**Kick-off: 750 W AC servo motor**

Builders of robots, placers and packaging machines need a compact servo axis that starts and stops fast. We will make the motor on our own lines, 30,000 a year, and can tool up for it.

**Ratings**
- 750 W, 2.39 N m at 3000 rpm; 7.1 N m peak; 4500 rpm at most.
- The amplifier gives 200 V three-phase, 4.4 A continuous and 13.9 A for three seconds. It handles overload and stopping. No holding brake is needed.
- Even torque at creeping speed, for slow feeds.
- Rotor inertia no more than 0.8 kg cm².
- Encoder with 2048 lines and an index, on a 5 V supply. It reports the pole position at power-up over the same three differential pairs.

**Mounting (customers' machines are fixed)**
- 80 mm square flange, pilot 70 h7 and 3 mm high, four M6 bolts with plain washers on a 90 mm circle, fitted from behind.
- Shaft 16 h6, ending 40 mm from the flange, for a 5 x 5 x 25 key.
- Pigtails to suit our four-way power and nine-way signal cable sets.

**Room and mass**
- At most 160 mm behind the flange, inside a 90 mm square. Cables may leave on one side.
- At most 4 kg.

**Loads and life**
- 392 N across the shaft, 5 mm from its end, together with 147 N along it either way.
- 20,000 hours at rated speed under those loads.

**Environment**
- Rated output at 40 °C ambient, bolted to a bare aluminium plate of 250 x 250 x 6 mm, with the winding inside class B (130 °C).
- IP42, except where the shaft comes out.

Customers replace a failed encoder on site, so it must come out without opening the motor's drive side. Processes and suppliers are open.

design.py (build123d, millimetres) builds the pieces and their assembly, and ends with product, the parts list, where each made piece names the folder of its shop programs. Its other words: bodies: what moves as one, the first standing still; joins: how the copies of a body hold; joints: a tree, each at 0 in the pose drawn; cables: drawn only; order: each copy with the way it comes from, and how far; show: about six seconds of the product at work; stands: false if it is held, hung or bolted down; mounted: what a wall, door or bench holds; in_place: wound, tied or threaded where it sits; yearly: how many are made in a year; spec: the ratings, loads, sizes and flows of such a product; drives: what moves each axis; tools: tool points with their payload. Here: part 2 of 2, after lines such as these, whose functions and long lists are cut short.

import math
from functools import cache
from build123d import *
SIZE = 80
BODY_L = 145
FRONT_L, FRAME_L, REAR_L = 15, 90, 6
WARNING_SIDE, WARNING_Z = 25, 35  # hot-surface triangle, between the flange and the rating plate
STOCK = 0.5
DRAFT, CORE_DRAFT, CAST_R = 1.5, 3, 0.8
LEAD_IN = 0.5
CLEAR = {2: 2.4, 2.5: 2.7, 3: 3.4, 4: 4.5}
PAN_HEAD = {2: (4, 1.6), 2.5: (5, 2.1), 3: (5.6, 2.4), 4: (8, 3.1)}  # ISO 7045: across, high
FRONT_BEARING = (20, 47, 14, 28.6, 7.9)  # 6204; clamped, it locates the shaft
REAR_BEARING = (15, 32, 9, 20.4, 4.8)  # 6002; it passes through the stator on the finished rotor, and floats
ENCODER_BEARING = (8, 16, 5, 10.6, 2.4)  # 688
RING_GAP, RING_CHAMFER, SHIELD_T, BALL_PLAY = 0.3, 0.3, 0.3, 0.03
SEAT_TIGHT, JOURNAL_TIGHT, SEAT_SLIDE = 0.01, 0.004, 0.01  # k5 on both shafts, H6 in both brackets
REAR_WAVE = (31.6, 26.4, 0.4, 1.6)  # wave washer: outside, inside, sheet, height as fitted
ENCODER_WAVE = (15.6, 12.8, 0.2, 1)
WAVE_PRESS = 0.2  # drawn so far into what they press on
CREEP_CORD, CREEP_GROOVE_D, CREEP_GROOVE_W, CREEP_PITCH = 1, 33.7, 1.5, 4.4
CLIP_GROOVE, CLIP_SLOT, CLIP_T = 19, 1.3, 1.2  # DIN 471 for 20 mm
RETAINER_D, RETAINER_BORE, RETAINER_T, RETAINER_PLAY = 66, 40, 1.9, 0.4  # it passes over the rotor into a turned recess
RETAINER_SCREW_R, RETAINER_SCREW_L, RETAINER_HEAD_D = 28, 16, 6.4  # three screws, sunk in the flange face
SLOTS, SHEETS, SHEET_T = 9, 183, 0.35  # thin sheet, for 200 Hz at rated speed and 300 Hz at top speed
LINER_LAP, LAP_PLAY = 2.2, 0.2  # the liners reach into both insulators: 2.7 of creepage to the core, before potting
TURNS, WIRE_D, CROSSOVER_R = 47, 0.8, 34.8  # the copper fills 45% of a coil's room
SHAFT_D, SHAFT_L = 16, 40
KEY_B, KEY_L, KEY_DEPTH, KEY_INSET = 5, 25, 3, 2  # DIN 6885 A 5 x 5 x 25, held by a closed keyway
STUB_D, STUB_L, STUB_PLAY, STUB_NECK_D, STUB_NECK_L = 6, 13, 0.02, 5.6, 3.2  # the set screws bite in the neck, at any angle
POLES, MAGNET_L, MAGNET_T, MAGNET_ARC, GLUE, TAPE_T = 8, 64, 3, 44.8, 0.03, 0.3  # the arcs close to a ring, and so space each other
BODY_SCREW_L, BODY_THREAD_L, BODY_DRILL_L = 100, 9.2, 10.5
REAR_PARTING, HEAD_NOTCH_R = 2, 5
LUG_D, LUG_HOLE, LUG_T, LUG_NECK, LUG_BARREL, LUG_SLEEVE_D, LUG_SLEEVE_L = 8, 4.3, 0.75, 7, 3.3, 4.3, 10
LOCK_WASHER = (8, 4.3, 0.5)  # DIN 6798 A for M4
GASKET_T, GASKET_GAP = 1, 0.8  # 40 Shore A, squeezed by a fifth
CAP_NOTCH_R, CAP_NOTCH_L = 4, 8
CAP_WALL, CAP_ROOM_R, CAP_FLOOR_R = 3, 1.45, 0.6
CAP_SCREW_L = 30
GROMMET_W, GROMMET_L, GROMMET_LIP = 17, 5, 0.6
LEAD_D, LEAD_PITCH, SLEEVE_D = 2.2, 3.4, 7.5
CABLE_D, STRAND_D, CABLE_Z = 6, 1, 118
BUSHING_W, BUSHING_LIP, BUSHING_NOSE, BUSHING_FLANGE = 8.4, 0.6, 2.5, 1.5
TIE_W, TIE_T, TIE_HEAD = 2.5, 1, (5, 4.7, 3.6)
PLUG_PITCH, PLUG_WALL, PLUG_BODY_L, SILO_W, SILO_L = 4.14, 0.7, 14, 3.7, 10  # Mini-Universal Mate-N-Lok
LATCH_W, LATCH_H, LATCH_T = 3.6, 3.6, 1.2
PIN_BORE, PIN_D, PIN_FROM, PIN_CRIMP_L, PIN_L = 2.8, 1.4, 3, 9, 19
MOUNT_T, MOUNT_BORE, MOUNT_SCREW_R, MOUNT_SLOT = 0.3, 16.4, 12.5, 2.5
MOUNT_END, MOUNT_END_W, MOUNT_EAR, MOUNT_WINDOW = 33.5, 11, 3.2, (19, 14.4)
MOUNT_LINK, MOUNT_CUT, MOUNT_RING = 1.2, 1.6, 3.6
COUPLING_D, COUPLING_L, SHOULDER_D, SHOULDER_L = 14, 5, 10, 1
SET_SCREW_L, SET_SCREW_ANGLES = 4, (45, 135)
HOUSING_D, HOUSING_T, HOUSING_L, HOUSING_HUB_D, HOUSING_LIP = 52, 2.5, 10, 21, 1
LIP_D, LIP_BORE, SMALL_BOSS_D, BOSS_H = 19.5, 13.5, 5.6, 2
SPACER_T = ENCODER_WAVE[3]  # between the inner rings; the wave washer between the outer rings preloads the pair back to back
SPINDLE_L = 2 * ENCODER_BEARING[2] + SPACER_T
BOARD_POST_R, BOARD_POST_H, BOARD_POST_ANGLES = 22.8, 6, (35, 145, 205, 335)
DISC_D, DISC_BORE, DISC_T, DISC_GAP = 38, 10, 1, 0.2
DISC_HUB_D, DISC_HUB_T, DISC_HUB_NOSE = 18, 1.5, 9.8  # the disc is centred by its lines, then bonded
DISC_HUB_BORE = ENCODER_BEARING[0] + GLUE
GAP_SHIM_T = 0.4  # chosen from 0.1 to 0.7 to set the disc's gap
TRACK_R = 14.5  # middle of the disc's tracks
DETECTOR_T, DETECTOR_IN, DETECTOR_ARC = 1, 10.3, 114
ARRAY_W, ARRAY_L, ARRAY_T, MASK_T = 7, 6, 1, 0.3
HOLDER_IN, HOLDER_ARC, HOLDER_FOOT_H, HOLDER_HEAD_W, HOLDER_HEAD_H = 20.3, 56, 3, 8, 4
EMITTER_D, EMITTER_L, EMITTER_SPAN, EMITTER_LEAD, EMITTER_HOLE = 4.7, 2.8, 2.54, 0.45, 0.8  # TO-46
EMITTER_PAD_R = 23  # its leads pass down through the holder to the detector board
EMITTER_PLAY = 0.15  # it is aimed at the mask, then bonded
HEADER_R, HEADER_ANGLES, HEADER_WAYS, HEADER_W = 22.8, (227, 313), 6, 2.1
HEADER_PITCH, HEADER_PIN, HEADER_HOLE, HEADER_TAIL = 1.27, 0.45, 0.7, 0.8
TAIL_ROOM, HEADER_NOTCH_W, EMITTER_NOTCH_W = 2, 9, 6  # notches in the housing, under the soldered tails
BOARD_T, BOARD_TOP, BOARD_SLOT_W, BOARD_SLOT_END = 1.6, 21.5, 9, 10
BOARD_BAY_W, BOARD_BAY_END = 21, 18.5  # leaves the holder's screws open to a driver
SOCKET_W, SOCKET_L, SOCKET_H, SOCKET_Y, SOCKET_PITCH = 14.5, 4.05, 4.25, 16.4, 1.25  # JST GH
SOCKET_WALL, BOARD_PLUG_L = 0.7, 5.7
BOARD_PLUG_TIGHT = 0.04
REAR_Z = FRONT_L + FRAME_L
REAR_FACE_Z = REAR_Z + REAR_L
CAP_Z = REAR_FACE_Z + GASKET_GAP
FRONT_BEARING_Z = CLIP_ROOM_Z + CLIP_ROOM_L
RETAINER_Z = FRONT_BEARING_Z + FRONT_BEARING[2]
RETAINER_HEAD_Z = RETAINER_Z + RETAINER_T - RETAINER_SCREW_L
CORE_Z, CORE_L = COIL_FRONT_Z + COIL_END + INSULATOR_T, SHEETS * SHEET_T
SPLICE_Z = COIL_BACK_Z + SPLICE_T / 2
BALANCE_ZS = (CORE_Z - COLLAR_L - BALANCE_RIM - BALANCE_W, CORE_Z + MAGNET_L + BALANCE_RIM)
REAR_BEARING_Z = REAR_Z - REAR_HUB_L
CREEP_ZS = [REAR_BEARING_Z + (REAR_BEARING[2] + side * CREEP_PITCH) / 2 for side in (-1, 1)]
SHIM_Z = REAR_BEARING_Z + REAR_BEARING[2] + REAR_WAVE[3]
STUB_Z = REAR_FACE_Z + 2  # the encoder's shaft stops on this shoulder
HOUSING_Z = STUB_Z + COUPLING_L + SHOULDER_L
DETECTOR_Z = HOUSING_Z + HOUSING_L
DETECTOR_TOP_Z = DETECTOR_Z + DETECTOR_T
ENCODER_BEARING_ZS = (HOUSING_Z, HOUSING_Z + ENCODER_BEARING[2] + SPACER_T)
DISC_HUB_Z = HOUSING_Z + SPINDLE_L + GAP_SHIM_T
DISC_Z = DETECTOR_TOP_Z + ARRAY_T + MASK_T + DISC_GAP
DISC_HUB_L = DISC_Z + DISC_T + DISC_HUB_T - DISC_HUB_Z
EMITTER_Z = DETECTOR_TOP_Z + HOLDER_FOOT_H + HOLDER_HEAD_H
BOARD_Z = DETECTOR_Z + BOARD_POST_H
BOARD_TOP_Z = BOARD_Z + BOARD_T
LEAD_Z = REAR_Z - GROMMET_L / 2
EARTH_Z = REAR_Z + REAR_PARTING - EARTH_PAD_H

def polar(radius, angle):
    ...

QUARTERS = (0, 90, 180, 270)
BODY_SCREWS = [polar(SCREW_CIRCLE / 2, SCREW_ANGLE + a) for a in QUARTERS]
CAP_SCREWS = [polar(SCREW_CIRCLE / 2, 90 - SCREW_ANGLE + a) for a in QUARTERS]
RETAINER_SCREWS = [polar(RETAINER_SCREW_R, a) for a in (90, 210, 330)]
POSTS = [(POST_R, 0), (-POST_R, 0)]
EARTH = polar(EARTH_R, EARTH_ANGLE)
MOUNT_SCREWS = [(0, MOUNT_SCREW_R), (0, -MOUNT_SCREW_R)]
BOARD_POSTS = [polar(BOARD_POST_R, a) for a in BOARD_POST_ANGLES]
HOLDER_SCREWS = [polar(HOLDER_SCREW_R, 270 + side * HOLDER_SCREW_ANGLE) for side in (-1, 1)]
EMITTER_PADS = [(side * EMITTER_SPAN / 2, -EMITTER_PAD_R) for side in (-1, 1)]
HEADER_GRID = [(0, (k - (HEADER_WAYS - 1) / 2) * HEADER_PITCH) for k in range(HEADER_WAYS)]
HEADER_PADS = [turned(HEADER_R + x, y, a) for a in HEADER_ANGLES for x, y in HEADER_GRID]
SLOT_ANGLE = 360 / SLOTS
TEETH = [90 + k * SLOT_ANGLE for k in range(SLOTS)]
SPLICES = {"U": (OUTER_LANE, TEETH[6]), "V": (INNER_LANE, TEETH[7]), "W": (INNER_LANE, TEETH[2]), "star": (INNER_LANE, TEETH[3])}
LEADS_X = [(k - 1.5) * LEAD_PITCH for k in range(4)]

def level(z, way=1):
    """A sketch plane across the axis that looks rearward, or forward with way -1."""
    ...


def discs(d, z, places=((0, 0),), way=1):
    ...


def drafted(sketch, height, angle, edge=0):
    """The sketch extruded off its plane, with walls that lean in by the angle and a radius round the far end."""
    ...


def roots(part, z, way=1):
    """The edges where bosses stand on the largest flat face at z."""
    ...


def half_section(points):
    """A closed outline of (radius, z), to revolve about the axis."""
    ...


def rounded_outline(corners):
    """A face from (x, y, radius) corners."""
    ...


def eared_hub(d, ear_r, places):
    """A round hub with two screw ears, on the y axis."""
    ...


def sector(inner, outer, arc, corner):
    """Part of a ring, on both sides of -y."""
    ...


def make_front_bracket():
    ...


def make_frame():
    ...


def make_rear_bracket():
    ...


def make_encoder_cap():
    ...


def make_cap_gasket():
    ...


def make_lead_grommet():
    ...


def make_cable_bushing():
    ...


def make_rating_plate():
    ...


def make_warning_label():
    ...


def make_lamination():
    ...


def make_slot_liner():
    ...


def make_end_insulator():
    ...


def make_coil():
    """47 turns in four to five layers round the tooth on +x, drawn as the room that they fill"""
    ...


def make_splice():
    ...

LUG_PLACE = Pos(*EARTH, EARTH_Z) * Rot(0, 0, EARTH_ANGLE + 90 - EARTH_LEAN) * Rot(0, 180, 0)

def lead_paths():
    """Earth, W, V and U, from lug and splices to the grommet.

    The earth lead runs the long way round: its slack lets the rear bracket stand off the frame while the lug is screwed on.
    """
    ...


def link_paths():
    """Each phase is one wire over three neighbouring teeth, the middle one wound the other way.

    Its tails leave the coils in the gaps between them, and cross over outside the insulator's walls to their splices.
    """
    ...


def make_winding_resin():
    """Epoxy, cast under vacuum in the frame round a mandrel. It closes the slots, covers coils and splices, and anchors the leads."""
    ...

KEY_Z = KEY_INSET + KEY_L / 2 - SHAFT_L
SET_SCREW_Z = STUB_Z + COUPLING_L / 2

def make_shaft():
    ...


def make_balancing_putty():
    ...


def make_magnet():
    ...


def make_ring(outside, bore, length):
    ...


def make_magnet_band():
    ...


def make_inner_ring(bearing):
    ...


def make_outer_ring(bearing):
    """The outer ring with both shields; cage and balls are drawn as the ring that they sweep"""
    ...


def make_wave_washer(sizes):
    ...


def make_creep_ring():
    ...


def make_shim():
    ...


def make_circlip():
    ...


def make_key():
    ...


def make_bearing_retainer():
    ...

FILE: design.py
# ---------------------------------------------------------------- encoder

@cache
def encoder_housing_casting():
    seat = SPINDLE_L
    with BuildPart() as casting:
        with BuildSketch(level(HOUSING_L, -1), mode=Mode.PRIVATE) as plate:
            Circle(HOUSING_D / 2)
            with Locations((0, -BOARD_TOP)):
                Rectangle(HOUSING_D, HOUSING_D, align=(Align.CENTER, Align.MAX), mode=Mode.SUBTRACT)  # the wires pass over this flat
            for radius, angle, width in (*((HEADER_R, a, HEADER_NOTCH_W) for a in HEADER_ANGLES), (EMITTER_PAD_R, 270, EMITTER_NOTCH_W)):
                with PolarLocations(radius - TAIL_ROOM, 1, start_angle=-angle):
                    RectangleRounded(HOUSING_D / 4, width, 1.5, align=(Align.MIN, Align.CENTER), mode=Mode.SUBTRACT)
        add(drafted(plate.sketch, HOUSING_T, CORE_DRAFT))
        add(drafted(level(HOUSING_L - HOUSING_T, -1) * eared_hub(HOUSING_HUB_D, SMALL_BOSS_D / 2, MOUNT_SCREWS), HOUSING_L - HOUSING_T + STOCK, DRAFT))
        fillet(roots(casting.part, HOUSING_L - HOUSING_T, -1), CAST_R)
        extrude(discs(SMALL_BOSS_D - 0.6, HOUSING_L - HOUSING_T, HOLDER_SCREWS, -1), BOSS_H, taper=CORE_DRAFT)
        extrude(discs(LIP_D, HOUSING_L), seat + HOUSING_LIP - HOUSING_L, taper=CORE_DRAFT)
        extrude(discs(SMALL_BOSS_D, HOUSING_L, BOARD_POSTS), BOARD_POST_H, taper=DRAFT)
        add(drafted(discs(ENCODER_BEARING[1] - STOCK, -STOCK), seat, DRAFT, LEAD_IN), mode=Mode.SUBTRACT)
        extrude(discs(LIP_BORE - STOCK, seat - STOCK), HOUSING_LIP + STOCK, taper=CORE_DRAFT, mode=Mode.SUBTRACT)
    return casting.part


@cache
def make_encoder_housing():
    bore, seat, top = (ENCODER_BEARING[1] + GLUE) / 2, SPINDLE_L, HOUSING_L + BOARD_POST_H
    with BuildPart() as housing:
        add(encoder_housing_casting())
        revolve(half_section([(0, -1), (HOUSING_D / 2, -1), (HOUSING_D / 2, 0), (bore + RING_CHAMFER, 0), (bore, RING_CHAMFER), (bore, seat), (LIP_BORE / 2, seat), (LIP_BORE / 2, top), (0, top)]), Axis.Z, mode=Mode.SUBTRACT)
        extrude(discs(2.5, 0, MOUNT_SCREWS + BOARD_POSTS), top, mode=Mode.SUBTRACT)
        extrude(discs(2, 0, HOLDER_SCREWS), top, mode=Mode.SUBTRACT)
    return housing.part


def mount_corners():
    """The leaf's outline, and its three cut-outs on one side.

    Links along x join the hub to a ring, and links along y join the ring to the posts:
    the encoder follows the shaft's run-out and end play, but cannot turn.
    """
    (x, y), hub, pad, r = MOUNT_WINDOW, HOUSING_HUB_D / 2, MOUNT_END_W / 2, MOUNT_CUT / 3
    opening, ring = y + MOUNT_LINK + MOUNT_CUT, x + MOUNT_RING
    side, top = ring + MOUNT_CUT + MOUNT_LINK, opening + MOUNT_RING
    quarter = [(MOUNT_END, pad, 2), (side, pad, 1), (side, top, 2)]
    right = [(a, -b, c) for a, b, c in quarter[::-1]] + quarter
    window = [(hub, -MOUNT_EAR, 2), (MOUNT_EAR, -y, r), (x, -y, 1), (x, y, 1), (MOUNT_EAR, y, r), (hub, MOUNT_EAR, 2)]
    slot = lambda x0, x1, y0, y1: [(x0, y0, r), (x1, y0, r), (x1, y1, r), (x0, y1, r)]
    return right + [(-a, -b, c) for a, b, c in right], [window, slot(-x, x, y + MOUNT_LINK, opening), slot(ring, ring + MOUNT_CUT, -opening, opening)]


@cache
def make_encoder_mount():
    outline, cut_outs = mount_corners()
    with BuildPart() as mount:
        with BuildSketch():
            add(rounded_outline(outline))
            openings = [rounded_outline(corners) for corners in cut_outs]
            with PolarLocations(0, 2):
                add(openings, mode=Mode.SUBTRACT)
            Circle(MOUNT_BORE / 2, mode=Mode.SUBTRACT)
            with Locations(*MOUNT_SCREWS):
                Circle(CLEAR[2.5] / 2, mode=Mode.SUBTRACT)
            with Locations(*POSTS):
                SlotCenterToCenter(MOUNT_SLOT, CLEAR[3], rotation=90, mode=Mode.SUBTRACT)  # for the fine trim of the commutation angle
        extrude(amount=MOUNT_T)
    return mount.part


ENCODER_SHAFT_L = DISC_HUB_Z + DISC_HUB_L - STUB_Z


@cache
def make_encoder_shaft():
    bore, collar, journal, step, c = STUB_D / 2, COUPLING_D / 2, (ENCODER_BEARING[0] + JOURNAL_TIGHT) / 2, COUPLING_L + SHOULDER_L, RING_CHAMFER
    with BuildPart() as shaft:
        revolve(half_section([(bore, c), (bore + c, 0), (collar - c, 0), (collar, c), (collar, COUPLING_L), (SHOULDER_D / 2, COUPLING_L), (SHOULDER_D / 2, step), (journal, step), (journal, ENCODER_SHAFT_L - c), (journal - c, ENCODER_SHAFT_L), (bore, ENCODER_SHAFT_L)]), Axis.Z)
        for angle in SET_SCREW_ANGLES:
            with BuildSketch(Plane((0, 0, COUPLING_L / 2), z_dir=(*polar(1, angle), 0))):
                Circle(3 / 2)
            extrude(amount=COUPLING_D, mode=Mode.SUBTRACT)
    return shaft.part


@cache
def make_disc_hub():
    bore, nose, flange, c = DISC_HUB_BORE / 2, DISC_HUB_NOSE / 2, DISC_HUB_L - DISC_HUB_T, RING_CHAMFER
    with BuildPart() as hub:
        revolve(half_section([(bore, c), (bore + c, 0), (nose, 0), (nose, flange), (DISC_HUB_D / 2, flange), (DISC_HUB_D / 2, DISC_HUB_L), (bore, DISC_HUB_L)]), Axis.Z)
    return hub.part


@cache
def make_code_disc():
    return make_ring(DISC_D, DISC_BORE, DISC_T)


@cache
def make_spindle_shim(thickness):
    return make_ring(SHOULDER_D, ENCODER_BEARING[0] + 0.1, thickness)


@cache
def make_emitter_holder():
    tip = TRACK_R - HOLDER_HEAD_W / 2
    with BuildPart() as holder:
        with BuildSketch(level(HOLDER_FOOT_H, -1)):
            add(sector(HOLDER_IN, HOUSING_D / 2, HOLDER_ARC, 1), rotation=180)
        extrude(amount=HOLDER_FOOT_H, taper=1)
        with BuildSketch(level(HOLDER_FOOT_H)):
            with Locations((0, -tip)):
                RectangleRounded(HOLDER_HEAD_W, HOUSING_D / 2 - 0.5 - tip, 1.5, align=(Align.CENTER, Align.MAX))
        extrude(amount=HOLDER_HEAD_H, taper=1)
        with BuildSketch():
            with Locations((0, -EMITTER_PAD_R)):
                RectangleRounded(HOLDER_HEAD_W - 3.4, 2.4, 0.8)  # the way of the emitter's leads
        extrude(amount=HOLDER_FOOT_H + HOLDER_HEAD_H, taper=1, mode=Mode.SUBTRACT)
        extrude(discs(EMITTER_D + EMITTER_PLAY, HOLDER_FOOT_H, [(0, -TRACK_R)]), HOLDER_HEAD_H, mode=Mode.SUBTRACT)
        extrude(discs(CLEAR[2], 0, HOLDER_SCREWS), HOLDER_FOOT_H, mode=Mode.SUBTRACT)
    return holder.part


@cache
def make_emitter():
    """Its flange lies on z = 0, the lens looks to -z, and the leads are bent over and down to the detector board."""
    r = EMITTER_D / 2
    with BuildPart() as emitter:
        with BuildSketch(Plane.XZ):
            with BuildLine():
                Polyline((r - 0.4, -EMITTER_L), (r, -EMITTER_L), (r, 0), (r + 0.35, 0), (r + 0.35, 0.4), (0, 0.4), (0, -EMITTER_L - 1))
                TangentArc((0, -EMITTER_L - 1), (r - 0.4, -EMITTER_L), tangent=(1, 0))
            make_face()
        revolve(axis=Axis.Z)
        for x, _ in EMITTER_PADS:
            with BuildLine(Plane.YZ.offset(x)) as lead:
                FilletPolyline((0, 0), (0, 2), (TRACK_R - EMITTER_PAD_R, 2), (TRACK_R - EMITTER_PAD_R, DETECTOR_Z - HEADER_TAIL - EMITTER_Z), radius=0.8)
            sweep(discs(EMITTER_LEAD, 0, [(x, 0)]), lead.wire())
    return emitter.part


def detector_outline():
    return sector(DETECTOR_IN, HOUSING_D / 2, DETECTOR_ARC, 1)


@cache
def make_detector_board():
    with BuildPart() as board:
        extrude(detector_outline(), DETECTOR_T, dir=(0, 0, 1))
        # The play of the screws is the range in which the mask is trimmed to the disc
        for d, places in ((CLEAR[2], HOLDER_SCREWS), (HEADER_HOLE, HEADER_PADS), (EMITTER_HOLE, EMITTER_PADS)):
            extrude(discs(d, 0, places), DETECTOR_T, mode=Mode.SUBTRACT)
    return board.part


def main_board_outline():
    with BuildSketch() as sketch:
        Circle(HOUSING_D / 2)
        with Locations((0, BOARD_TOP)):
            Rectangle(HOUSING_D, HOUSING_D, align=(Align.CENTER, Align.MIN), mode=Mode.SUBTRACT)
        for width, end in ((BOARD_SLOT_W, BOARD_SLOT_END), (BOARD_BAY_W, BOARD_BAY_END)):
            with Locations((0, -end)):
                RectangleRounded(width, HOUSING_D, 1.5, align=(Align.CENTER, Align.MAX), mode=Mode.SUBTRACT)
    return sketch.sketch


@cache
def make_main_board():
    with BuildPart() as board:
        extrude(main_board_outline(), BOARD_T)
        for d, places in ((CLEAR[2.5], BOARD_POSTS), (HEADER_HOLE, HEADER_PADS)):
            extrude(discs(d, 0, places), BOARD_T, mode=Mode.SUBTRACT)
    return board.part


@cache
def make_photodiode_array():
    with BuildPart() as array:
        with BuildSketch():
            RectangleRounded(ARRAY_W, ARRAY_L, 0.3)
        extrude(amount=ARRAY_T)
    return array.part


@cache
def make_slit_mask():
    with BuildPart() as mask:
        with BuildSketch():
            Rectangle(ARRAY_W - 1, ARRAY_L - 0.5)
        extrude(amount=MASK_T)
    return mask.part


@cache
def make_board_header():
    with BuildPart() as header:
        with BuildSketch():
            Rectangle(HEADER_W, HEADER_WAYS * HEADER_PITCH)
            with Locations(*HEADER_GRID):
                Circle(HEADER_PIN / 2, mode=Mode.SUBTRACT)
        extrude(amount=BOARD_Z - DETECTOR_TOP_Z)
    return header.part


@cache
def make_header_pin():
    with BuildPart() as pin:
        extrude(discs(HEADER_PIN, 0), BOARD_TOP_Z - DETECTOR_Z + 2 * HEADER_TAIL)
        chamfer(pin.edges().filter_by(GeomType.CIRCLE), HEADER_PIN / 4)
    return pin.part


@cache
def make_board_socket():
    """Its mouth looks to +y; the key rib lies off the middle."""
    low = (Align.CENTER, Align.MIN, Align.MIN)
    with BuildPart() as socket:
        Box(SOCKET_W, SOCKET_L, SOCKET_H, align=low)
        with Locations((0, SOCKET_WALL, SOCKET_WALL)):
            Box(SOCKET_W - 2 * SOCKET_WALL, SOCKET_L, SOCKET_H - 2 * SOCKET_WALL, align=low, mode=Mode.SUBTRACT)
        with Locations((SOCKET_W / 4, SOCKET_WALL, SOCKET_WALL)):
            Box(0.6, SOCKET_L - SOCKET_WALL, 0.5, align=low)
    return socket.part


@cache
def make_board_plug():
    low, height = (Align.CENTER, Align.MIN, Align.MIN), SOCKET_H - 2 * SOCKET_WALL
    with BuildPart() as plug:
        Box(SOCKET_W - 2 * SOCKET_WALL + BOARD_PLUG_TIGHT, BOARD_PLUG_L, height, align=low)
        with Locations((0, BOARD_PLUG_L - 1, 0)):
            Box(SOCKET_W, 1, height, align=low)  # finger grip
        with Locations((SOCKET_W / 4, 0, 0)):
            Box(0.7, BOARD_PLUG_L - 1, 0.55, align=low, mode=Mode.SUBTRACT)
        with BuildSketch(Plane.XZ.offset(-BOARD_PLUG_L)):
            with Locations((0, height / 2)), GridLocations(SOCKET_PITCH, 1, 9, 1):
                Circle(STRAND_D / 2)
        extrude(amount=2, mode=Mode.SUBTRACT)
    return plug.part


# ---------------------------------------------------------------- plugs, terminals and screws

def plug_ways(n):
    return [((col - (n - 1) / 2) * PLUG_PITCH, ((n - 1) / 2 - row) * PLUG_PITCH) for row in range(n) for col in range(n)]


def plug_width(n):
    return n * PLUG_PITCH + 2 * PLUG_WALL


@cache
def make_plug(n):
    """n x n ways; the wires enter at z = 0, and the latch lies on +y."""
    top = plug_width(n) / 2
    with BuildPart() as plug:
        with BuildSketch():
            RectangleRounded(2 * top, 2 * top, 0.4)
        extrude(amount=PLUG_BODY_L)
        with BuildSketch():
            RectangleRounded(2 * top + 0.8, 2 * top, 0.4)
        extrude(amount=1)
        with BuildSketch(level(PLUG_BODY_L)) as silos:
            with Locations(*plug_ways(n)):
                Rectangle(SILO_W, SILO_W)
            chamfer(silos.vertices().group_by(Axis.Y)[-1], 0.8)  # keyed
        extrude(amount=SILO_L)
        with BuildSketch(Plane.YZ):
            with BuildLine():
                out, under, root, hook = top + LATCH_H, top + LATCH_H - LATCH_T, PLUG_BODY_L - 3, PLUG_BODY_L + 4
                Polyline((top, root), (under, root), (under, 5), (out, 5), (out, hook + 3), (under, hook + 3), (under - 1, hook + 1), (under - 1, hook), (under, hook), (under, root + 1.5), (top, root + 1.5), close=True)
            make_face()
        extrude(amount=LATCH_W / 2, both=True)
        extrude(discs(PIN_BORE, 0, plug_ways(n)), PLUG_BODY_L + SILO_L, mode=Mode.SUBTRACT)
    return plug.part


@cache
def make_pin(wire):
    barrel, nose = PIN_BORE / 2, PIN_D / 2
    with BuildPart() as pin:
        revolve(half_section([(wire / 2, 0), (barrel, 0), (barrel, PIN_CRIMP_L), (nose, PIN_CRIMP_L + 2), (nose, PIN_L - 1), (nose / 3, PIN_L), (0, PIN_L), (0, 3), (wire / 2, 3)]), Axis.Z)
    return pin.part


@cache
def make_earth_lug():
    with BuildPart() as lug:
        with BuildSketch():
            Circle(LUG_D / 2)
            Rectangle(LUG_NECK - 0.2, 0.85 * LUG_BARREL, align=(Align.MIN, Align.CENTER))
            Circle(LUG_HOLE / 2, mode=Mode.SUBTRACT)
        extrude(amount=LUG_T)
        with BuildSketch(Plane.YZ.offset(LUG_NECK - 0.8)):
            with Locations((0, LUG_BARREL / 2)):
                Circle(LUG_BARREL / 2)
                Circle(LUG_BARREL / 2 - LUG_T, mode=Mode.SUBTRACT)
        extrude(amount=4.8)
    return lug.part


@cache
def make_lock_washer():
    """Drawn with its teeth pressed flat"""
    return make_ring(*LOCK_WASHER)


@cache
def make_lug_sleeve():
    with BuildPart() as sleeve:
        with BuildSketch(Plane.YZ.offset(LUG_NECK)):
            with Locations((0, LUG_BARREL / 2)):
                Circle(LUG_SLEEVE_D / 2)
                Circle(LUG_BARREL / 2 + 0.03, mode=Mode.SUBTRACT)
        extrude(amount=LUG_SLEEVE_L)
    return sleeve.part


@cache
def make_cable_tie():
    r, (length, width, height) = CABLE_D / 2, TIE_HEAD
    with BuildPart() as tie:
        with Locations((-r - TIE_T / 2, 0, -r - height / 2)):
            Box(length, width, height)
            fillet(tie.edges().filter_by(Axis.Z), length / 5)
            fillet(tie.faces().sort_by(Axis.Z)[0].edges(), TIE_T / 3)
            Box(TIE_T * 2, TIE_W + 0.6, height, mode=Mode.SUBTRACT)
            Box(TIE_T, TIE_W, height)  # the tail, cut flush
        with BuildSketch(Plane.XZ):
            Circle(r + TIE_T)
            with Locations((-(r + TIE_T) / 2, -(r + TIE_T) / 2)):
                Rectangle(r + TIE_T, r + TIE_T)
            Circle(r, mode=Mode.SUBTRACT)
            with Locations((-r / 2, -r / 2)):
                Rectangle(r, r, mode=Mode.SUBTRACT)
        extrude(amount=TIE_W / 2, both=True)
    return tie.part


@cache
def make_pan_screw(d, length):
    across, high = PAN_HEAD[d]
    with BuildPart() as screw:
        extrude(discs(across, 0), high)
        fillet(screw.edges().sort_by(Axis.Z)[-1], high / 2)
        extrude(discs(d, 0, way=-1), length)
        with BuildSketch(level(high)):
            Rectangle(d, d / 5)
            Rectangle(d / 5, d)
        extrude(amount=-high / 2, mode=Mode.SUBTRACT)
    return screw.part


@cache
def make_body_screw():
    with BuildPart() as screw:
        extrude(discs(7, 0), 4)
        chamfer(screw.edges().sort_by(Axis.Z)[-1], 0.4)
        extrude(discs(4, 0, way=-1), BODY_SCREW_L)
        with BuildSketch(level(4)):
            RegularPolygon(1.5, 6, major_radius=False)
        extrude(amount=-2.2, mode=Mode.SUBTRACT)
    return screw.part


@cache
def make_set_screw():
    with BuildPart() as screw:
        extrude(discs(3, 0, way=-1), SET_SCREW_L)
        chamfer(screw.edges().sort_by(Axis.Z)[0], 0.35)
        with BuildSketch():
            RegularPolygon(0.75, 6, major_radius=False)
        extrude(amount=-1.5, mode=Mode.SUBTRACT)
    return screw.part


# ---------------------------------------------------------------- places

MOTOR = Location((0, 0, SIZE / 2), (90, 0, 0))


def at(z, place=(0, 0), turn=0, flip=False):
    """A place in the motor; flip turns the piece end for end, about y."""
    return MOTOR * Pos(*place, z) * Rot(0, 0, turn) * Rot(0, 180 * flip, 0)


def lying_plug(n, x, y, heading):
    """A plug that lies on its latch, with its rear face at x, y."""
    ahead = Vector(*polar(1, heading))
    return Plane((x, y, plug_width(n) / 2 + LATCH_H), x_dir=Vector(0, 0, -1).cross(ahead), z_dir=ahead).location


ENCODER_PLUG = lying_plug(3, 58.5, -100, 254)
POWER_PLUG = lying_plug(2, 38, -160.5, 180)
LUG = MOTOR * LUG_PLACE
TIE_Y = SIZE / 2 - CAP_WALL - 0.2 - BUSHING_FLANGE
BOARD_PLUG_Y = SOCKET_Y + SOCKET_WALL


# ---------------------------------------------------------------- cables

def point(x, y, z):
    return (MOTOR * Pos(x, y, z)).position


def way(x, y, z):
    return Vector(x, -z, y).normalized()


def cable(d, finish, points, ways):
    """ways: the direction at some of the points, by index; elsewhere it follows the neighbours."""
    points = [Vector(p) for p in points]
    given = {k % len(points): w for k, w in ways.items()}
    through = []
    for k, p in enumerate(points):
        ahead = (points[k + 1] - p).normalized() if k + 1 < len(points) else Vector()
        behind = (p - points[k - 1]).normalized() if k else Vector()
        through.append(["stator", [round(v, 2) for v in p], [round(v, 3) for v in Vector(given.get(k, ahead + behind)).normalized()]])
    return {"d": d, "finish": finish, "through": through}


def followed(path, step):
    """Points along a path in the motor, and the way at each."""
    count = math.ceil(path.length / step)
    return [point(*path @ (k / count)) for k in range(count + 1)], {k: way(*path % (k / count)) for k in range(count + 1)}


SLEEVE_RUN = [(9, -98, 88), (18.5, -77.5, 87), (25, -64.5, 86), (32, -50.5, 82), (40.5, -37.5, 75), (50.5, -27, 68), (62, -20, 58), (74.5, -18, 49), (86, -24.5, 40), (95.5, -39, 32), (103, -64, 20), (105, -93, 11), (99, -117, 6), (86.5, -136.5, 4.5), (73, -149.5, 5), (59, -157.5, 6.5)]
CABLE_RUN = [(7.5, -113.5, 97.5), (20, -103, 100), (29, -93, 97), (37.5, -82, 92), (45.5, -66.5, 86), (51.5, -49, 81), (57, -32, 76), (65, -21, 70), (75, -14.5, 60), (80.5, -11.5, 47), (79, -14, 36), (72.5, -24, 27), (66, -43, 19), (62, -64, 14), (59, -86, 11)]
SLEEVE_WAYS = (Vector(0.5, 0.87, 0).normalized(), Vector(-0.94, -0.33, 0.07).normalized())
CABLE_END_WAY = Vector(-0.1, -1, 0).normalized()


def in_bundle(centre, ahead, across, up):
    """A place in the mouth of a sleeve or jacket."""
    side = ahead.cross(Vector(0, 0, 1)).normalized()
    return Vector(centre) + side * across + side.cross(ahead) * up


def power_leads():
    """Earth, W, V and U: from lug and splices through the resin and the grommet into the sleeve, and from the sleeve to the plug."""
    colours = ("#58b030 plastic", "#2850c0 plastic", "white plastic", "#c02028 plastic")
    mouths = ((0, 1.7), (-1.7, 0), (1.7, 0), (0, -1.7))
    tails = ((2.3, -0.4), (0, 1.4), (0, -1.4), (-2.3, 0.4))
    plug_way = (POWER_PLUG * Pos(0, 0, 1)).position - POWER_PLUG.position
    leads = []
    for x, path, colour, mouth, tail, pin in zip(LEADS_X, lead_paths(), colours, mouths, tails, plug_ways(2)[::-1]):
        entry = in_bundle(SLEEVE_RUN[0], SLEEVE_WAYS[0], *mouth)
        inside, ways = followed(path, 2 * LEAD_D)
        points = [inside[0] - ways[0] * 3, *inside, point(x, SIZE / 2 + GROMMET_LIP, LEAD_Z), entry + SLEEVE_WAYS[0] * 3]
        leads.append(cable(LEAD_D, colour, points, {**{k + 1: w for k, w in ways.items()}, -2: (0, 0, 1), -1: SLEEVE_WAYS[0]}))
        points = [in_bundle(SLEEVE_RUN[-1], SLEEVE_WAYS[1], *tail) - SLEEVE_WAYS[1] * 2, (POWER_PLUG * Pos(*pin, 0)).position, (POWER_PLUG * Pos(*pin, PIN_FROM + 2)).position]
        leads.append(cable(LEAD_D, colour, points, {0: SLEEVE_WAYS[1], 1: plug_way, 2: plug_way}))
    # The leads run on through their sleeve, which is drawn as one cable
    return [*leads, cable(SLEEVE_D, "black plastic", SLEEVE_RUN, {0: SLEEVE_WAYS[0], -1: SLEEVE_WAYS[1]})]


def winding_links():
    links = []
    for path in link_paths():
        points, ways = followed(path, 3 * WIRE_D)
        crimped = [points[-1] + ways[len(points) - 1] * 3] if isinstance(path, Wire) else []
        links.append(cable(WIRE_D, "copper", points + crimped, ways))
    return links


def encoder_wires():
    """Nine wires from the board plug into the jacket, and from the jacket to the 3 x 3 plug."""
    colours = ("#2850c0", "#203060", "#d8c020", "#706418", "#209048", "#18482c", "#808080", "#c02028", "#e07820")
    lay = [(1.2 * (k // 3 - 1), 1.2 * (k % 3 - 1)) for k in range(9)]
    plug_way = (ENCODER_PLUG * Pos(0, 0, 1)).position - ENCODER_PLUG.position
    back, height, jacket = BOARD_PLUG_Y + BOARD_PLUG_L, BOARD_TOP_Z + SOCKET_H / 2, TIE_Y - TIE_W - 1.5
    run, wires = (back + jacket) / 2, []
    for k, (colour, (across, deep), pin) in enumerate(zip(colours, lay, plug_ways(3))):
        x = (4 - k) * SOCKET_PITCH
        points = [point(x, back - 1.5, height), point(x, back, height), point(0.8 * x, run + deep / 4, height - 4.5), point(-across * 1.2, run + deep, CABLE_Z + deep + 4.5), point(-across, jacket + 0.5 + deep, CABLE_Z + deep), point(-across, jacket + 2.5, CABLE_Z + deep)]
        wires.append(cable(STRAND_D, colour + " plastic", points, {0: (0, 0, 1), 1: (0, 0, 1), 2: way(0, 0, -1), 3: way(0, 0, -1), 4: (0, 0, 1), 5: (0, 0, 1)}))
        mouth = in_bundle(CABLE_RUN[-1], CABLE_END_WAY, pin[0] * 0.3, -pin[1] * 0.3)
        points = [mouth - CABLE_END_WAY * 2, (ENCODER_PLUG * Pos(*pin, 0)).position, (ENCODER_PLUG * Pos(*pin, PIN_FROM + 2)).position]
        wires.append(cable(STRAND_D, colour + " plastic", points, {0: CABLE_END_WAY, 1: plug_way, 2: plug_way}))
    points = [point(0, jacket, CABLE_Z), point(0, SIZE / 2 + BUSHING_NOSE, CABLE_Z), *CABLE_RUN]
    return [*wires, cable(CABLE_D, "black rubber", points, {0: (0, 0, 1), 1: (0, 0, 1), -1: CABLE_END_WAY})]


if __name__ == "__main__":
    assembly = Compound(children=[
        at(0) * make_front_bracket(),  # Front bracket-1
        at(FRONT_L) * make_frame(),  # Frame-1
        at(REAR_Z) * make_rear_bracket(),  # Rear bracket-1
        at(CAP_Z) * make_encoder_cap(),  # Encoder cap-1
        at(REAR_FACE_Z - (GASKET_T - GASKET_GAP) / 2) * make_cap_gasket(),  # Cap gasket-1
        at(LEAD_Z) * make_lead_grommet(),  # Lead grommet-1
        at(CAP_Z) * make_cable_bushing(),  # Cable bushing-1
        at(CABLE_Z, (0, TIE_Y - TIE_HEAD[1] / 2), flip=True) * make_cable_tie(),  # Cable tie-1
        Pos(0, -FRONT_L - FRAME_L / 2, SIZE) * make_rating_plate(),  # Rating plate-1
        Pos(0, -WARNING_Z, SIZE) * make_warning_label(),  # Warning label-1
        *[at(REAR_Z + REAR_PARTING, p) * make_body_screw() for p in BODY_SCREWS],  # Body screw
        *[at(BODY_L - CAP_NOTCH_L, p) * make_pan_screw(3, CAP_SCREW_L) for p in CAP_SCREWS],  # Cap screw

        *[at(CORE_Z + k * SHEET_T) * make_lamination() for k in range(SHEETS)],  # Lamination
        *[at(CORE_Z - LINER_LAP, turn=a + SLOT_ANGLE / 2) * make_slot_liner() for a in TEETH],  # Slot liner
        at(CORE_Z, flip=True) * make_end_insulator(),  # End insulator-1
        at(CORE_Z + CORE_L) * make_end_insulator(),  # End insulator-2
        *[at(CORE_Z + CORE_L / 2, turn=a) * make_coil() for a in TEETH],  # Coil
        *[at(SPLICE_Z, polar(r, a), a) * make_splice() for r, a in SPLICES.values()],  # Splice
        at(0) * make_winding_resin(),  # Winding resin-1
        LUG * make_earth_lug(),  # Earth lug-1
        LUG * make_lug_sleeve(),  # Lug sleeve-1
        at(EARTH_Z - LUG_T, EARTH, flip=True) * make_lock_washer(),  # Lock washer-1
        at(EARTH_Z - LUG_T - LOCK_WASHER[2], EARTH, flip=True) * make_pan_screw(4, 6),  # Earth screw-1
        at(0) * make_shaft(),  # Shaft-1
        at(KEY_Z, (0, KEY_DEPTH - SHAFT_D / 2)) * Rot(90, 0, 90) * make_key(),  # Key-1
        *[at(CORE_Z, turn=k * 360 / POLES) * make_magnet() for k in range(POLES)],  # Magnet
        at(CORE_Z) * make_magnet_band(),  # Magnet band-1
        *[at(z, turn=a) * make_balancing_putty() for z, a in zip(BALANCE_ZS, QUARTERS[::2])],  # Balancing putty
        at(FRONT_BEARING_Z) * make_inner_ring(FRONT_BEARING),  # Front bearing inner-1
        at(FRONT_BEARING_Z) * make_outer_ring(FRONT_BEARING),  # Front bearing outer-1
        at(FRONT_BEARING_Z - CLIP_T) * make_circlip(),  # Circlip-1
        at(RETAINER_Z + RETAINER_T, flip=True) * make_bearing_retainer(),  # Bearing retainer-1
        *[at(RETAINER_HEAD_Z, p, flip=True) * make_pan_screw(3, RETAINER_SCREW_L) for p in RETAINER_SCREWS],  # Retainer screw
        at(REAR_BEARING_Z) * make_inner_ring(REAR_BEARING),  # Rear bearing inner-1
        at(REAR_BEARING_Z) * make_outer_ring(REAR_BEARING),  # Rear bearing outer-1
        *[at(z) * make_creep_ring() for z in CREEP_ZS],  # Creep ring
        at(SHIM_Z - REAR_WAVE[3] - WAVE_PRESS / 2) * make_wave_washer(REAR_WAVE),  # Wave washer-1
        at(SHIM_Z) * make_shim(),  # Shim-1
        at(HOUSING_Z) * make_encoder_housing(),  # Encoder housing-1
        *[at(z) * make_inner_ring(ENCODER_BEARING) for z in ENCODER_BEARING_ZS],  # Encoder bearing inner
        *[at(z) * make_outer_ring(ENCODER_BEARING) for z in ENCODER_BEARING_ZS],  # Encoder bearing outer
        at(HOUSING_Z + ENCODER_BEARING[2]) * make_spindle_shim(SPACER_T),  # Spindle spacer-1
        at(HOUSING_Z + ENCODER_BEARING[2] - WAVE_PRESS / 2) * make_wave_washer(ENCODER_WAVE),  # Spindle spring-1
        at(HOUSING_Z - MOUNT_T) * make_encoder_mount(),  # Encoder mount-1
        *[at(HOUSING_Z - MOUNT_T, p, flip=True) * make_pan_screw(2.5, 6) for p in MOUNT_SCREWS],  # Encoder screw
        *[at(BOARD_TOP_Z, p) * make_pan_screw(2.5, 6) for p in BOARD_POSTS],  # Encoder screw
        *[at(HOUSING_Z, p) * make_pan_screw(3, 6) for p in POSTS],  # Mount screw
        at(STUB_Z) * make_encoder_shaft(),  # Encoder shaft-1
        *[at(SET_SCREW_Z, polar(STUB_NECK_D / 2 + SET_SCREW_L, a), a) * Rot(0, 90, 0) * make_set_screw() for a in SET_SCREW_ANGLES],  # Set screw
        at(DISC_HUB_Z - GAP_SHIM_T) * make_spindle_shim(GAP_SHIM_T),  # Gap shim-1
        at(DISC_HUB_Z) * make_disc_hub(),  # Disc hub-1
        at(DISC_Z) * make_code_disc(),  # Code disc-1
        at(DETECTOR_Z) * make_detector_board(),  # Detector board-1
        at(DETECTOR_TOP_Z, (0, -TRACK_R)) * make_photodiode_array(),  # Photodiode array-1
        at(DETECTOR_TOP_Z + ARRAY_T, (0, -TRACK_R)) * make_slit_mask(),  # Slit mask-1
        *[at(DETECTOR_TOP_Z, polar(HEADER_R, a), a) * make_board_header() for a in HEADER_ANGLES],  # Board header
        *[at(DETECTOR_Z - HEADER_TAIL, p) * make_header_pin() for p in HEADER_PADS],  # Header pin
        at(DETECTOR_TOP_Z) * make_emitter_holder(),  # Emitter holder-1
        *[at(DETECTOR_TOP_Z + HOLDER_FOOT_H, p) * make_pan_screw(2, 8) for p in HOLDER_SCREWS],  # Holder screw
        at(EMITTER_Z, (0, -TRACK_R)) * make_emitter(),  # Emitter-1
        at(BOARD_Z) * make_main_board(),  # Main board-1
        at(BOARD_TOP_Z, (0, SOCKET_Y)) * make_board_socket(),  # Board socket-1
        at(BOARD_TOP_Z + SOCKET_WALL, (0, BOARD_PLUG_Y)) * make_board_plug(),  # Board plug-1
        ENCODER_PLUG * make_plug(3),  # Encoder plug-1
        *[ENCODER_PLUG * Pos(*p, PIN_FROM) * make_pin(STRAND_D) for p in plug_ways(3)],  # Signal pin
        POWER_PLUG * make_plug(2),  # Power plug-1
        *[POWER_PLUG * Pos(*p, PIN_FROM) * make_pin(LEAD_D) for p in plug_ways(2)],  # Power pin
    ])


def copies(name, count, first=1):
    return [f"{name}-{k}" for k in range(first, first + count)]


def put(names, source, travel):
    return {"put": names if isinstance(names, list) else [names], "from": list(source), "travel": travel}


def made(folder, material, finish, **more):
    return {"folder": folder, "material": material, "finish": finish, **more}


def bought(name, material, finish, grams, **more):
    return {"bought": name, "material": material, "finish": finish, "grams": grams, **more}


FRONT, REAR, ABOVE, BELOW = (0, 1, 0), (0, -1, 0), (0, 0, 1), (0, 0, -1)
LOAD_POINT = [0, SHAFT_L - 5, SIZE / 2]
BLACK = "#16181c paint"
LAMINATIONS, COILS, MAGNETS = copies("Lamination", SHEETS), copies("Coil", SLOTS), copies("Magnet", POLES)
SPLICED_COILS = [COILS[TEETH.index(a)] for _, a in SPLICES.values()]
HEADER_NAME = "board stacking pin header 1x6, 1.27 mm pitch, 5 mm high, 125 C"
HEADER_PINS = copies("Header pin", len(HEADER_PADS))
ENCODER_PLUG_NAME = "Mini-Universal Mate-N-Lok plug, 9 ways, with crimp pins, 5 V signals"
POWER_PLUG_NAME = "Mini-Universal Mate-N-Lok plug, 4 ways, with crimp pins, 600 V 9.5 A"
LUG_NAME = "crimp ring terminal M4, red, nylon insulated, 0.5-1.5 mm2"

product = {
    "name": "AC servo motor 750 W",
    "yearly": 30000,
    "pieces": {
        "Front bracket": made("front_bracket", "aluminium A380", BLACK),
        "Frame": made("frame", "aluminium 6063-T6", BLACK),
        "Rear bracket": made("rear_bracket", "aluminium A380", BLACK),
        "Encoder cap": made("encoder_cap", "aluminium A380", BLACK),
        "Cap gasket": made("cap_gasket", "rubber NBR", "black rubber"),
        "Lead grommet": made("lead_grommet", "rubber NBR", "black rubber"),
        "Cable bushing": made("cable_bushing", "rubber NBR", "black rubber"),
        "Rating plate": made("rating_plate", "PET", "white plastic"),
        "Lamination": made("lamination", "electrical steel M270-35A", "grey steel"),
        "Slot liner": made("slot_liner", "PET", "#e8e2c8 plastic"),
        "End insulator": made("end_insulator", "PBT-GF30 V0", "#d8d0b8 plastic"),
        "Shaft": made("shaft", "steel C45", "bright steel"),
        "Bearing retainer": made("bearing_retainer", "steel DC01", "zinc steel"),
        "Encoder housing": made("encoder_housing", "aluminium A380", "aluminium"),
        "Encoder mount": made("encoder_mount", "stainless spring steel 301", "stainless steel"),
        "Encoder shaft": made("encoder_shaft", "stainless steel 303", "stainless steel"),
        "Disc hub": made("disc_hub", "brass C360", "brass"),
        "Emitter holder": made("emitter_holder", "PBT-GF30", "black plastic"),
        "Detector board": made("detector_board", "FR4", "green plastic"),
        "Main board": made("main_board", "FR4", "green plastic"),
        # The maker winds and pots the coils, and bands and balances the rotor; only wire, resin, tape and putty are bought
        "Coil": bought(f"enamelled copper winding wire {WIRE_D} mm, class F, {TURNS} turns, 200 V 4.4 A", "copper", "copper", 36),
        "Splice": bought("insulated crimp splice for winding wire, 1.5 mm2", "copper, tinned", "#e8e2c8 plastic", 0.5),
        "Winding resin": bought("mineral-filled epoxy potting resin, class F, UL 94 V0, 18 kV/mm", "epoxy", "#30343a plastic", 100),
        "Magnet": bought(f"sintered NdFeB arc magnet N38SH, 64 x 3, {MAGNET_ARC} degrees, nickel plated", "NdFeB", "nickel", 16.4),
        "Magnet band": bought("glass-fibre banding tape with epoxy, 0.3 mm", "glass fibre", "#c8b878 plastic", 3.7),
        "Balancing putty": bought("two-part epoxy balancing putty, 155 C", "epoxy", "#3868a8 plastic", 0.17),
        "Front bearing inner": bought("deep groove ball bearing 6204 ZZ C3, 20 x 47 x 14", "bearing steel 100Cr6", "bright steel", 31),
        "Front bearing outer": bought("deep groove ball bearing 6204 ZZ C3, 20 x 47 x 14", "bearing steel 100Cr6", "bright steel", 79),
        "Rear bearing inner": bought("deep groove ball bearing 6002 ZZ C3, 15 x 32 x 9", "bearing steel 100Cr6", "bright steel", 9),
        "Rear bearing outer": bought("deep groove ball bearing 6002 ZZ C3, 15 x 32 x 9", "bearing steel 100Cr6", "bright steel", 22),
        "Encoder bearing inner": bought("deep groove ball bearing 688 ZZ, 8 x 16 x 5", "bearing steel 100Cr6", "bright steel", 1.3),
        "Encoder bearing outer": bought("deep groove ball bearing 688 ZZ, 8 x 16 x 5", "bearing steel 100Cr6", "bright steel", 2.7),
        "Wave washer": bought("wave spring washer 31.6 x 26.4 x 0.4, free height 3, 50 N at 1.6", "spring steel", "bright steel", 0.74, flexible=True),
        "Shim": bought("shim ring 22 x 32 x 0.2, steel, DIN 988", "steel", "bright steel", 0.65),
        "Creep ring": {"bought": f"ORING {REAR_BEARING[1]}x{CREEP_CORD}", "material": "rubber FKM", "finish": "black rubber"},
        "Circlip": bought("shaft circlip DIN 471 20 x 1.2, groove 19 x 1.3", "spring steel", "blackened spring steel", 1.3, flexible=True),
        "Key": bought("parallel key DIN6885 A 5 x 5 x 25, steel C45", "steel C45", "bright steel", 4.7),
        "Spindle spring": bought("wave spring washer 15.6 x 12.8 x 0.2, free height 1.9, 18 N at 1", "spring steel", "bright steel", 0.1, flexible=True),
        "Spindle spacer": bought("miniature bearing shim 8 x 10 x 1, stainless", "stainless steel", "stainless steel", 0.21),
        "Gap shim": bought("miniature bearing shim 8 x 10 x 0.4, stainless", "stainless steel", "stainless steel", 0.09),
        "Code disc": bought("glass code disc 38 x 10 x 1, 2048 lines with index, monitor and 8-pole tracks", "glass", "clear", 2.6),
        "Slit mask": bought("glass slit mask for 2048 lines", "glass", "clear", 0.03),
        "Photodiode array": bought("photodiode array with amplifiers, 10 channels in 3 x 2.5, 5 V, 400 kHz, 125 C, ceramic carrier 7 x 6", "ceramic", "#40304a plastic", 0.15),
        "Emitter": bought("infrared LED TO-46 with lens, 850 nm, 20 mA, 125 C", "steel", "gold", 0.3),
        "Board header": bought(HEADER_NAME, "PA6", "black plastic", 0.1),
        "Header pin": bought(HEADER_NAME, "brass", "gold", 0.012),
        "Board socket": bought("JST GH socket SM09B-GHS-TB, 9 ways, keyed", "PA6", "#e8e2c8 plastic", 0.3),
        "Board plug": bought("JST GH plug GHR-09V-S, 9 ways, keyed, with contacts", "PA6", "white plastic", 0.2),
        "Encoder plug": bought(ENCODER_PLUG_NAME, "PA6", "#e4e8dc plastic", 2.9),
        "Signal pin": bought(ENCODER_PLUG_NAME, "brass", "tin", 0.15),
        "Power plug": bought(POWER_PLUG_NAME, "PA6", "#e4e8dc plastic", 1.5),
        "Power pin": bought(POWER_PLUG_NAME, "brass", "tin", 0.2),
        "Earth lug": bought(LUG_NAME, "copper, tinned", "tin", 0.56),
        "Lug sleeve": bought(LUG_NAME, "pa66", "red plastic", 0.08),
        "Lock washer": bought("serrated lock washer DIN 6798 A 4.3, 8 x 4.3 x 0.5", "spring steel", "zinc steel", 0.14),
        "Cable tie": bought("cable tie 2.5 x 100, nylon, 80 N", "pa66", "natural white nylon", 0.3, flexible=True),
        "Warning label": bought(f"hot-surface warning label ISO 7010 W017, triangle {WARNING_SIDE} mm, polyester, 150 C", "PET", "#f8c800 plastic", 0.07),
        "Body screw": {"bought": f"ISO4762 M4x{BODY_SCREW_L}", "finish": "blackened steel"},
        "Cap screw": {"bought": f"ISO7045 M3x{CAP_SCREW_L}", "finish": "blackened steel"},
        "Retainer screw": {"bought": f"ISO7045 M3x{RETAINER_SCREW_L}"},
        "Earth screw": {"bought": "ISO7045 M4x6"},
        "Mount screw": {"bought": "ISO7045 M3x6"},
        "Encoder screw": {"bought": "ISO7045 M2.5x6"},
        "Holder screw": {"bought": "ISO7045 M2x8"},
        "Set screw": {"bought": f"ISO4026 M3x{SET_SCREW_L}"},
    },
    # Each bearing's cage and balls stand still with its outer ring
    "bodies": {
        "stator": ["Frame-1"],
        "rotor": ["Shaft-1", "Key-1", *MAGNETS, "Magnet band-1", *copies("Balancing putty", 2), "Front bearing inner-1", "Rear bearing inner-1", "Circlip-1", "Encoder shaft-1", *copies("Set screw", 2), *copies("Encoder bearing inner", 2), "Spindle spacer-1", "Gap shim-1", "Disc hub-1", "Code disc-1"],
    },
    # All screws but the earth screw are set with threadlocker, which has no join of its own here
    "joins": [
        *[[a, b, "glue"] for a, b in zip(LAMINATIONS, LAMINATIONS[1:])],  # bonding varnish
        *[[sheet, "Frame-1", "press"] for sheet in LAMINATIONS],  # shrunk in, with the frame at 160 C
        *[[coil, end, "tie"] for coil in COILS for end in copies("End insulator", 2)],  # wound round both
        *[[splice, coil, "glue"] for splice, coil in zip(copies("Splice", 4), SPLICED_COILS)],
        *[["Winding resin-1", potted, "glue"] for potted in COILS + copies("Splice", 4) + copies("End insulator", 2)],
        *[[piece, "Shaft-1", "glue"] for piece in MAGNETS + copies("Balancing putty", 2)],
        *[["Magnet band-1", magnet, "glue"] for magnet in MAGNETS],
        ["Key-1", "Shaft-1", "press"],
        ["Front bearing inner-1", "Shaft-1", "press"],
        ["Rear bearing inner-1", "Shaft-1", "press"],
        *[[ring, "Encoder shaft-1", "press"] for ring in copies("Encoder bearing inner", 2)],
        *[[ring, "Encoder housing-1", "glue"] for ring in copies("Encoder bearing outer", 2)],  # it cures under the spindle spring's preload
        ["Disc hub-1", "Encoder shaft-1", "glue"],
        ["Code disc-1", "Disc hub-1", "glue"],
        ["Photodiode array-1", "Detector board-1", "solder"],
        ["Slit mask-1", "Photodiode array-1", "glue"],
        *[[pin, board, "solder"] for pin in HEADER_PINS for board in ("Detector board-1", "Main board-1")],
        ["Emitter-1", "Emitter holder-1", "glue"],
        ["Emitter-1", "Detector board-1", "solder"],
        ["Detector board-1", "Encoder housing-1", "glue"],  # locked once it is trimmed
        ["Board socket-1", "Main board-1", "solder"],
        ["Board plug-1", "Board socket-1", "press"],  # its contacts grip the pins, and a small latch locks it
        ["Rating plate-1", "Frame-1", "glue"],
        ["Warning label-1", "Frame-1", "glue"],
    ],
    "joints": [{"name": "shaft", "type": "hinge", "on": "stator", "moves": "rotor", "at": [0, 0, SIZE / 2], "axis": list(FRONT)}],
    # 0.59 N m/A: 4.4 A rated, 13.9 A for three seconds; 4500 rpm at most; no gearing, no brake.
    "drives": [{"joint": "shaft", "by": ["Coil-1", "Magnet-1"], "rated": 2.39, "peak": 7.1, "speed": 27000, "brake": False}],
    # At work it is bolted to a machine by its flange, and the shaft's end may carry 392 N.
    "stands": False,
    "mounted": ["Front bracket-1"],
    "tools": [{"on": "Shaft-1", "at": LOAD_POINT, "payload_kg": 40}],
    # Power rail: 200 V three-phase from the amplifier, 4.4 A rated and 13.9 A peak. Power plug 1 U red, 2 V white, 3 W blue,
    #   through 150 C leads of 0.75 mm2 to the splices, coils and star point; 4 earth, green, to its own screw in the rear bracket.
    #   The earth pad and the joint faces of brackets, frame and cap pads are left unpainted.
    # Signal rail: 5 V from the amplifier. Encoder plug 7 0 V grey, 8 +5 V red.
    #   The encoder's line driver sends A on 1 and 2, B on 3 and 4, C on 5 and 6; 9 is frame earth.
    #   At power-up the three pairs are open for 0.17 s, carry the pole signals U, V and W for 0.06 s, are open for 0.07 s,
    #   and then carry A, B and the index, as with the usual wire-saving encoders. The chips are rated for 125 C.
    # Fuses, overload protection and the stop contactor belong to the amplifier, in its cabinet.
    "cables": [*power_leads(), *winding_links(), *encoder_wires()],
    "order": [
        {"group": "wound core", "steps": [
            {"put": [LAMINATIONS[0]]},
            *[put(sheet, REAR, 5) for sheet in LAMINATIONS[1:]],
            put(copies("Slot liner", SLOTS), REAR, 70),
            put("End insulator-1", FRONT, 10),
            put("End insulator-2", REAR, 10),
            {"put": COILS, "in_place": "wound"},
            put(copies("Splice", 4), REAR, 10),
        ]},
        {"group": "rotor", "steps": [
            {"put": ["Shaft-1"]},
            *[put(magnet, way(*polar(1, 270 + k * 360 / POLES), 0), 10) for k, magnet in enumerate(MAGNETS)],
            {"put": ["Magnet band-1"], "in_place": "wound"},  # then cured, and the ring is magnetised
            put(["Front bearing inner-1", "Front bearing outer-1"], FRONT, 65),
            put("Circlip-1", FRONT, 50),
            put(["Rear bearing inner-1", "Rear bearing outer-1"], REAR, 30),
            put("Balancing putty-1", BELOW, 15),  # balanced in two planes, on its own bearings
            put("Balancing putty-2", ABOVE, 15),
        ]},
        {"group": "drive end", "steps": [{"put": ["Front bracket-1"]}, put("@rotor", REAR, 65), put("Bearing retainer-1", REAR, 120), put(copies("Retainer screw", 3), FRONT, 25)]},
        {"group": "earthed bracket", "steps": [
            {"put": ["Rear bracket-1"]},
            put("Shim-1", FRONT, 15),
            put("Wave washer-1", FRONT, 15),
            put("Creep ring-2", FRONT, 15),
            put("Creep ring-1", FRONT, 15),
            put(["Earth lug-1", "Lug sleeve-1"], FRONT, 15),
            put("Lock washer-1", FRONT, 15),
            put("Earth screw-1", FRONT, 15),
        ]},
        {"group": "code wheel", "steps": [{"put": ["Disc hub-1"]}, put("Code disc-1", FRONT, 10)]},
        {"group": "detector", "steps": [{"put": ["Detector board-1"]}, put("Photodiode array-1", REAR, 10), put([*copies("Board header", 2), *HEADER_PINS], REAR, 10), put("Slit mask-1", REAR, 10)]},
        {"group": "signal board", "steps": [{"put": ["Main board-1"]}, put("Board socket-1", REAR, 10)]},
        {"group": "spindle", "steps": [
            {"put": ["Encoder shaft-1"]},
            put(["Encoder bearing inner-1", "Encoder bearing outer-1"], REAR, 20),
            put(["Spindle spacer-1", "Spindle spring-1"], REAR, 15),
            put(["Encoder bearing inner-2", "Encoder bearing outer-2"], REAR, 15),
        ]},
        {"group": "encoder", "steps": [
            {"put": ["Encoder housing-1"]},
            put("@spindle", FRONT, 25),
            put("@detector", REAR, 15),
            put("Gap shim-1", REAR, 15),
            put("@code wheel", REAR, 15),  # its index in line with the first set screw
            put("Emitter holder-1", REAR, 15),
            put(copies("Holder screw", 2), REAR, 20),
            # With the emitter in, a test plug on the headers runs the read head: the mask is trimmed on live signals, and the holder's screws are tightened
            put("Emitter-1", REAR, 15),
            put("@signal board", REAR, 15),
            put(copies("Encoder screw", 4, 3), REAR, 15),  # the headers are soldered last, free of strain
            put("Encoder mount-1", FRONT, 10),
            put(copies("Encoder screw", 2), FRONT, 15),
        ]},
        {"put": ["Frame-1"]},
        put("@wound core", REAR, 95),  # its tabs run in the frame's groove
        {"put": ["Winding resin-1"], "in_place": "poured"},
        put("Lead grommet-1", REAR, 10),  # it comes on the leads
        put("@earthed bracket", REAR, 15),  # the earth lead allows 40
        put("@drive end", FRONT, 120),  # between centres, the rear one reaching through bracket and stator
        put(copies("Body screw", 4), REAR, 125),
        # Direct current holds the rotor on a pole; the encoder's shaft is turned on the round stub to the edge of U, and clamped there
        put("@encoder", REAR, 20),
        *[put(screw, way(*polar(1, a), 0), 45) for screw, a in zip(copies("Set screw", 2), SET_SCREW_ANGLES)],
        put(copies("Mount screw", 2), REAR, 35),
        put("Board plug-1", ABOVE, 25),
        put("Cap gasket-1", REAR, 35),
        put("Cable bushing-1", REAR, 35),  # it comes on its cable, and the cap slides over it
        {"put": ["Cable tie-1"], "in_place": "tied"},
        put("Encoder cap-1", REAR, 35),
        put(copies("Cap screw", 4), REAR, 50),
        put("Key-1", BELOW, 10),
        put("Rating plate-1", ABOVE, 10),
        put("Warning label-1", ABOVE, 10),
        # Each pin is crimped to its wire and pushed into its plug from behind
        put(["Encoder plug-1", *copies("Signal pin", 9)], ABOVE, 30),
        put(["Power plug-1", *copies("Power pin", 4)], ABOVE, 30),
    ],
    "show": [{"move": {"shaft": 180}, "seconds": 1}, {"move": {"shaft": -90}, "seconds": 1.2}, {"move": {"shaft": 1440}, "seconds": 4, "steady": True}],
    "spec": {
        "grams": 3400,
        "volts": 200,
        "watts": 750,
        "ip": 42,
        "mates": [["Front bracket-1", "PCD 90"]],
        "loads": [{"joint": "shaft", "newton_metres": 7.1}, {"on": "Shaft-1", "newtons": 392, "way": list(BELOW), "at": LOAD_POINT}, {"on": "Shaft-1", "newtons": 147, "way": list(REAR), "at": [0, SHAFT_L, SIZE / 2]}],
    },
}
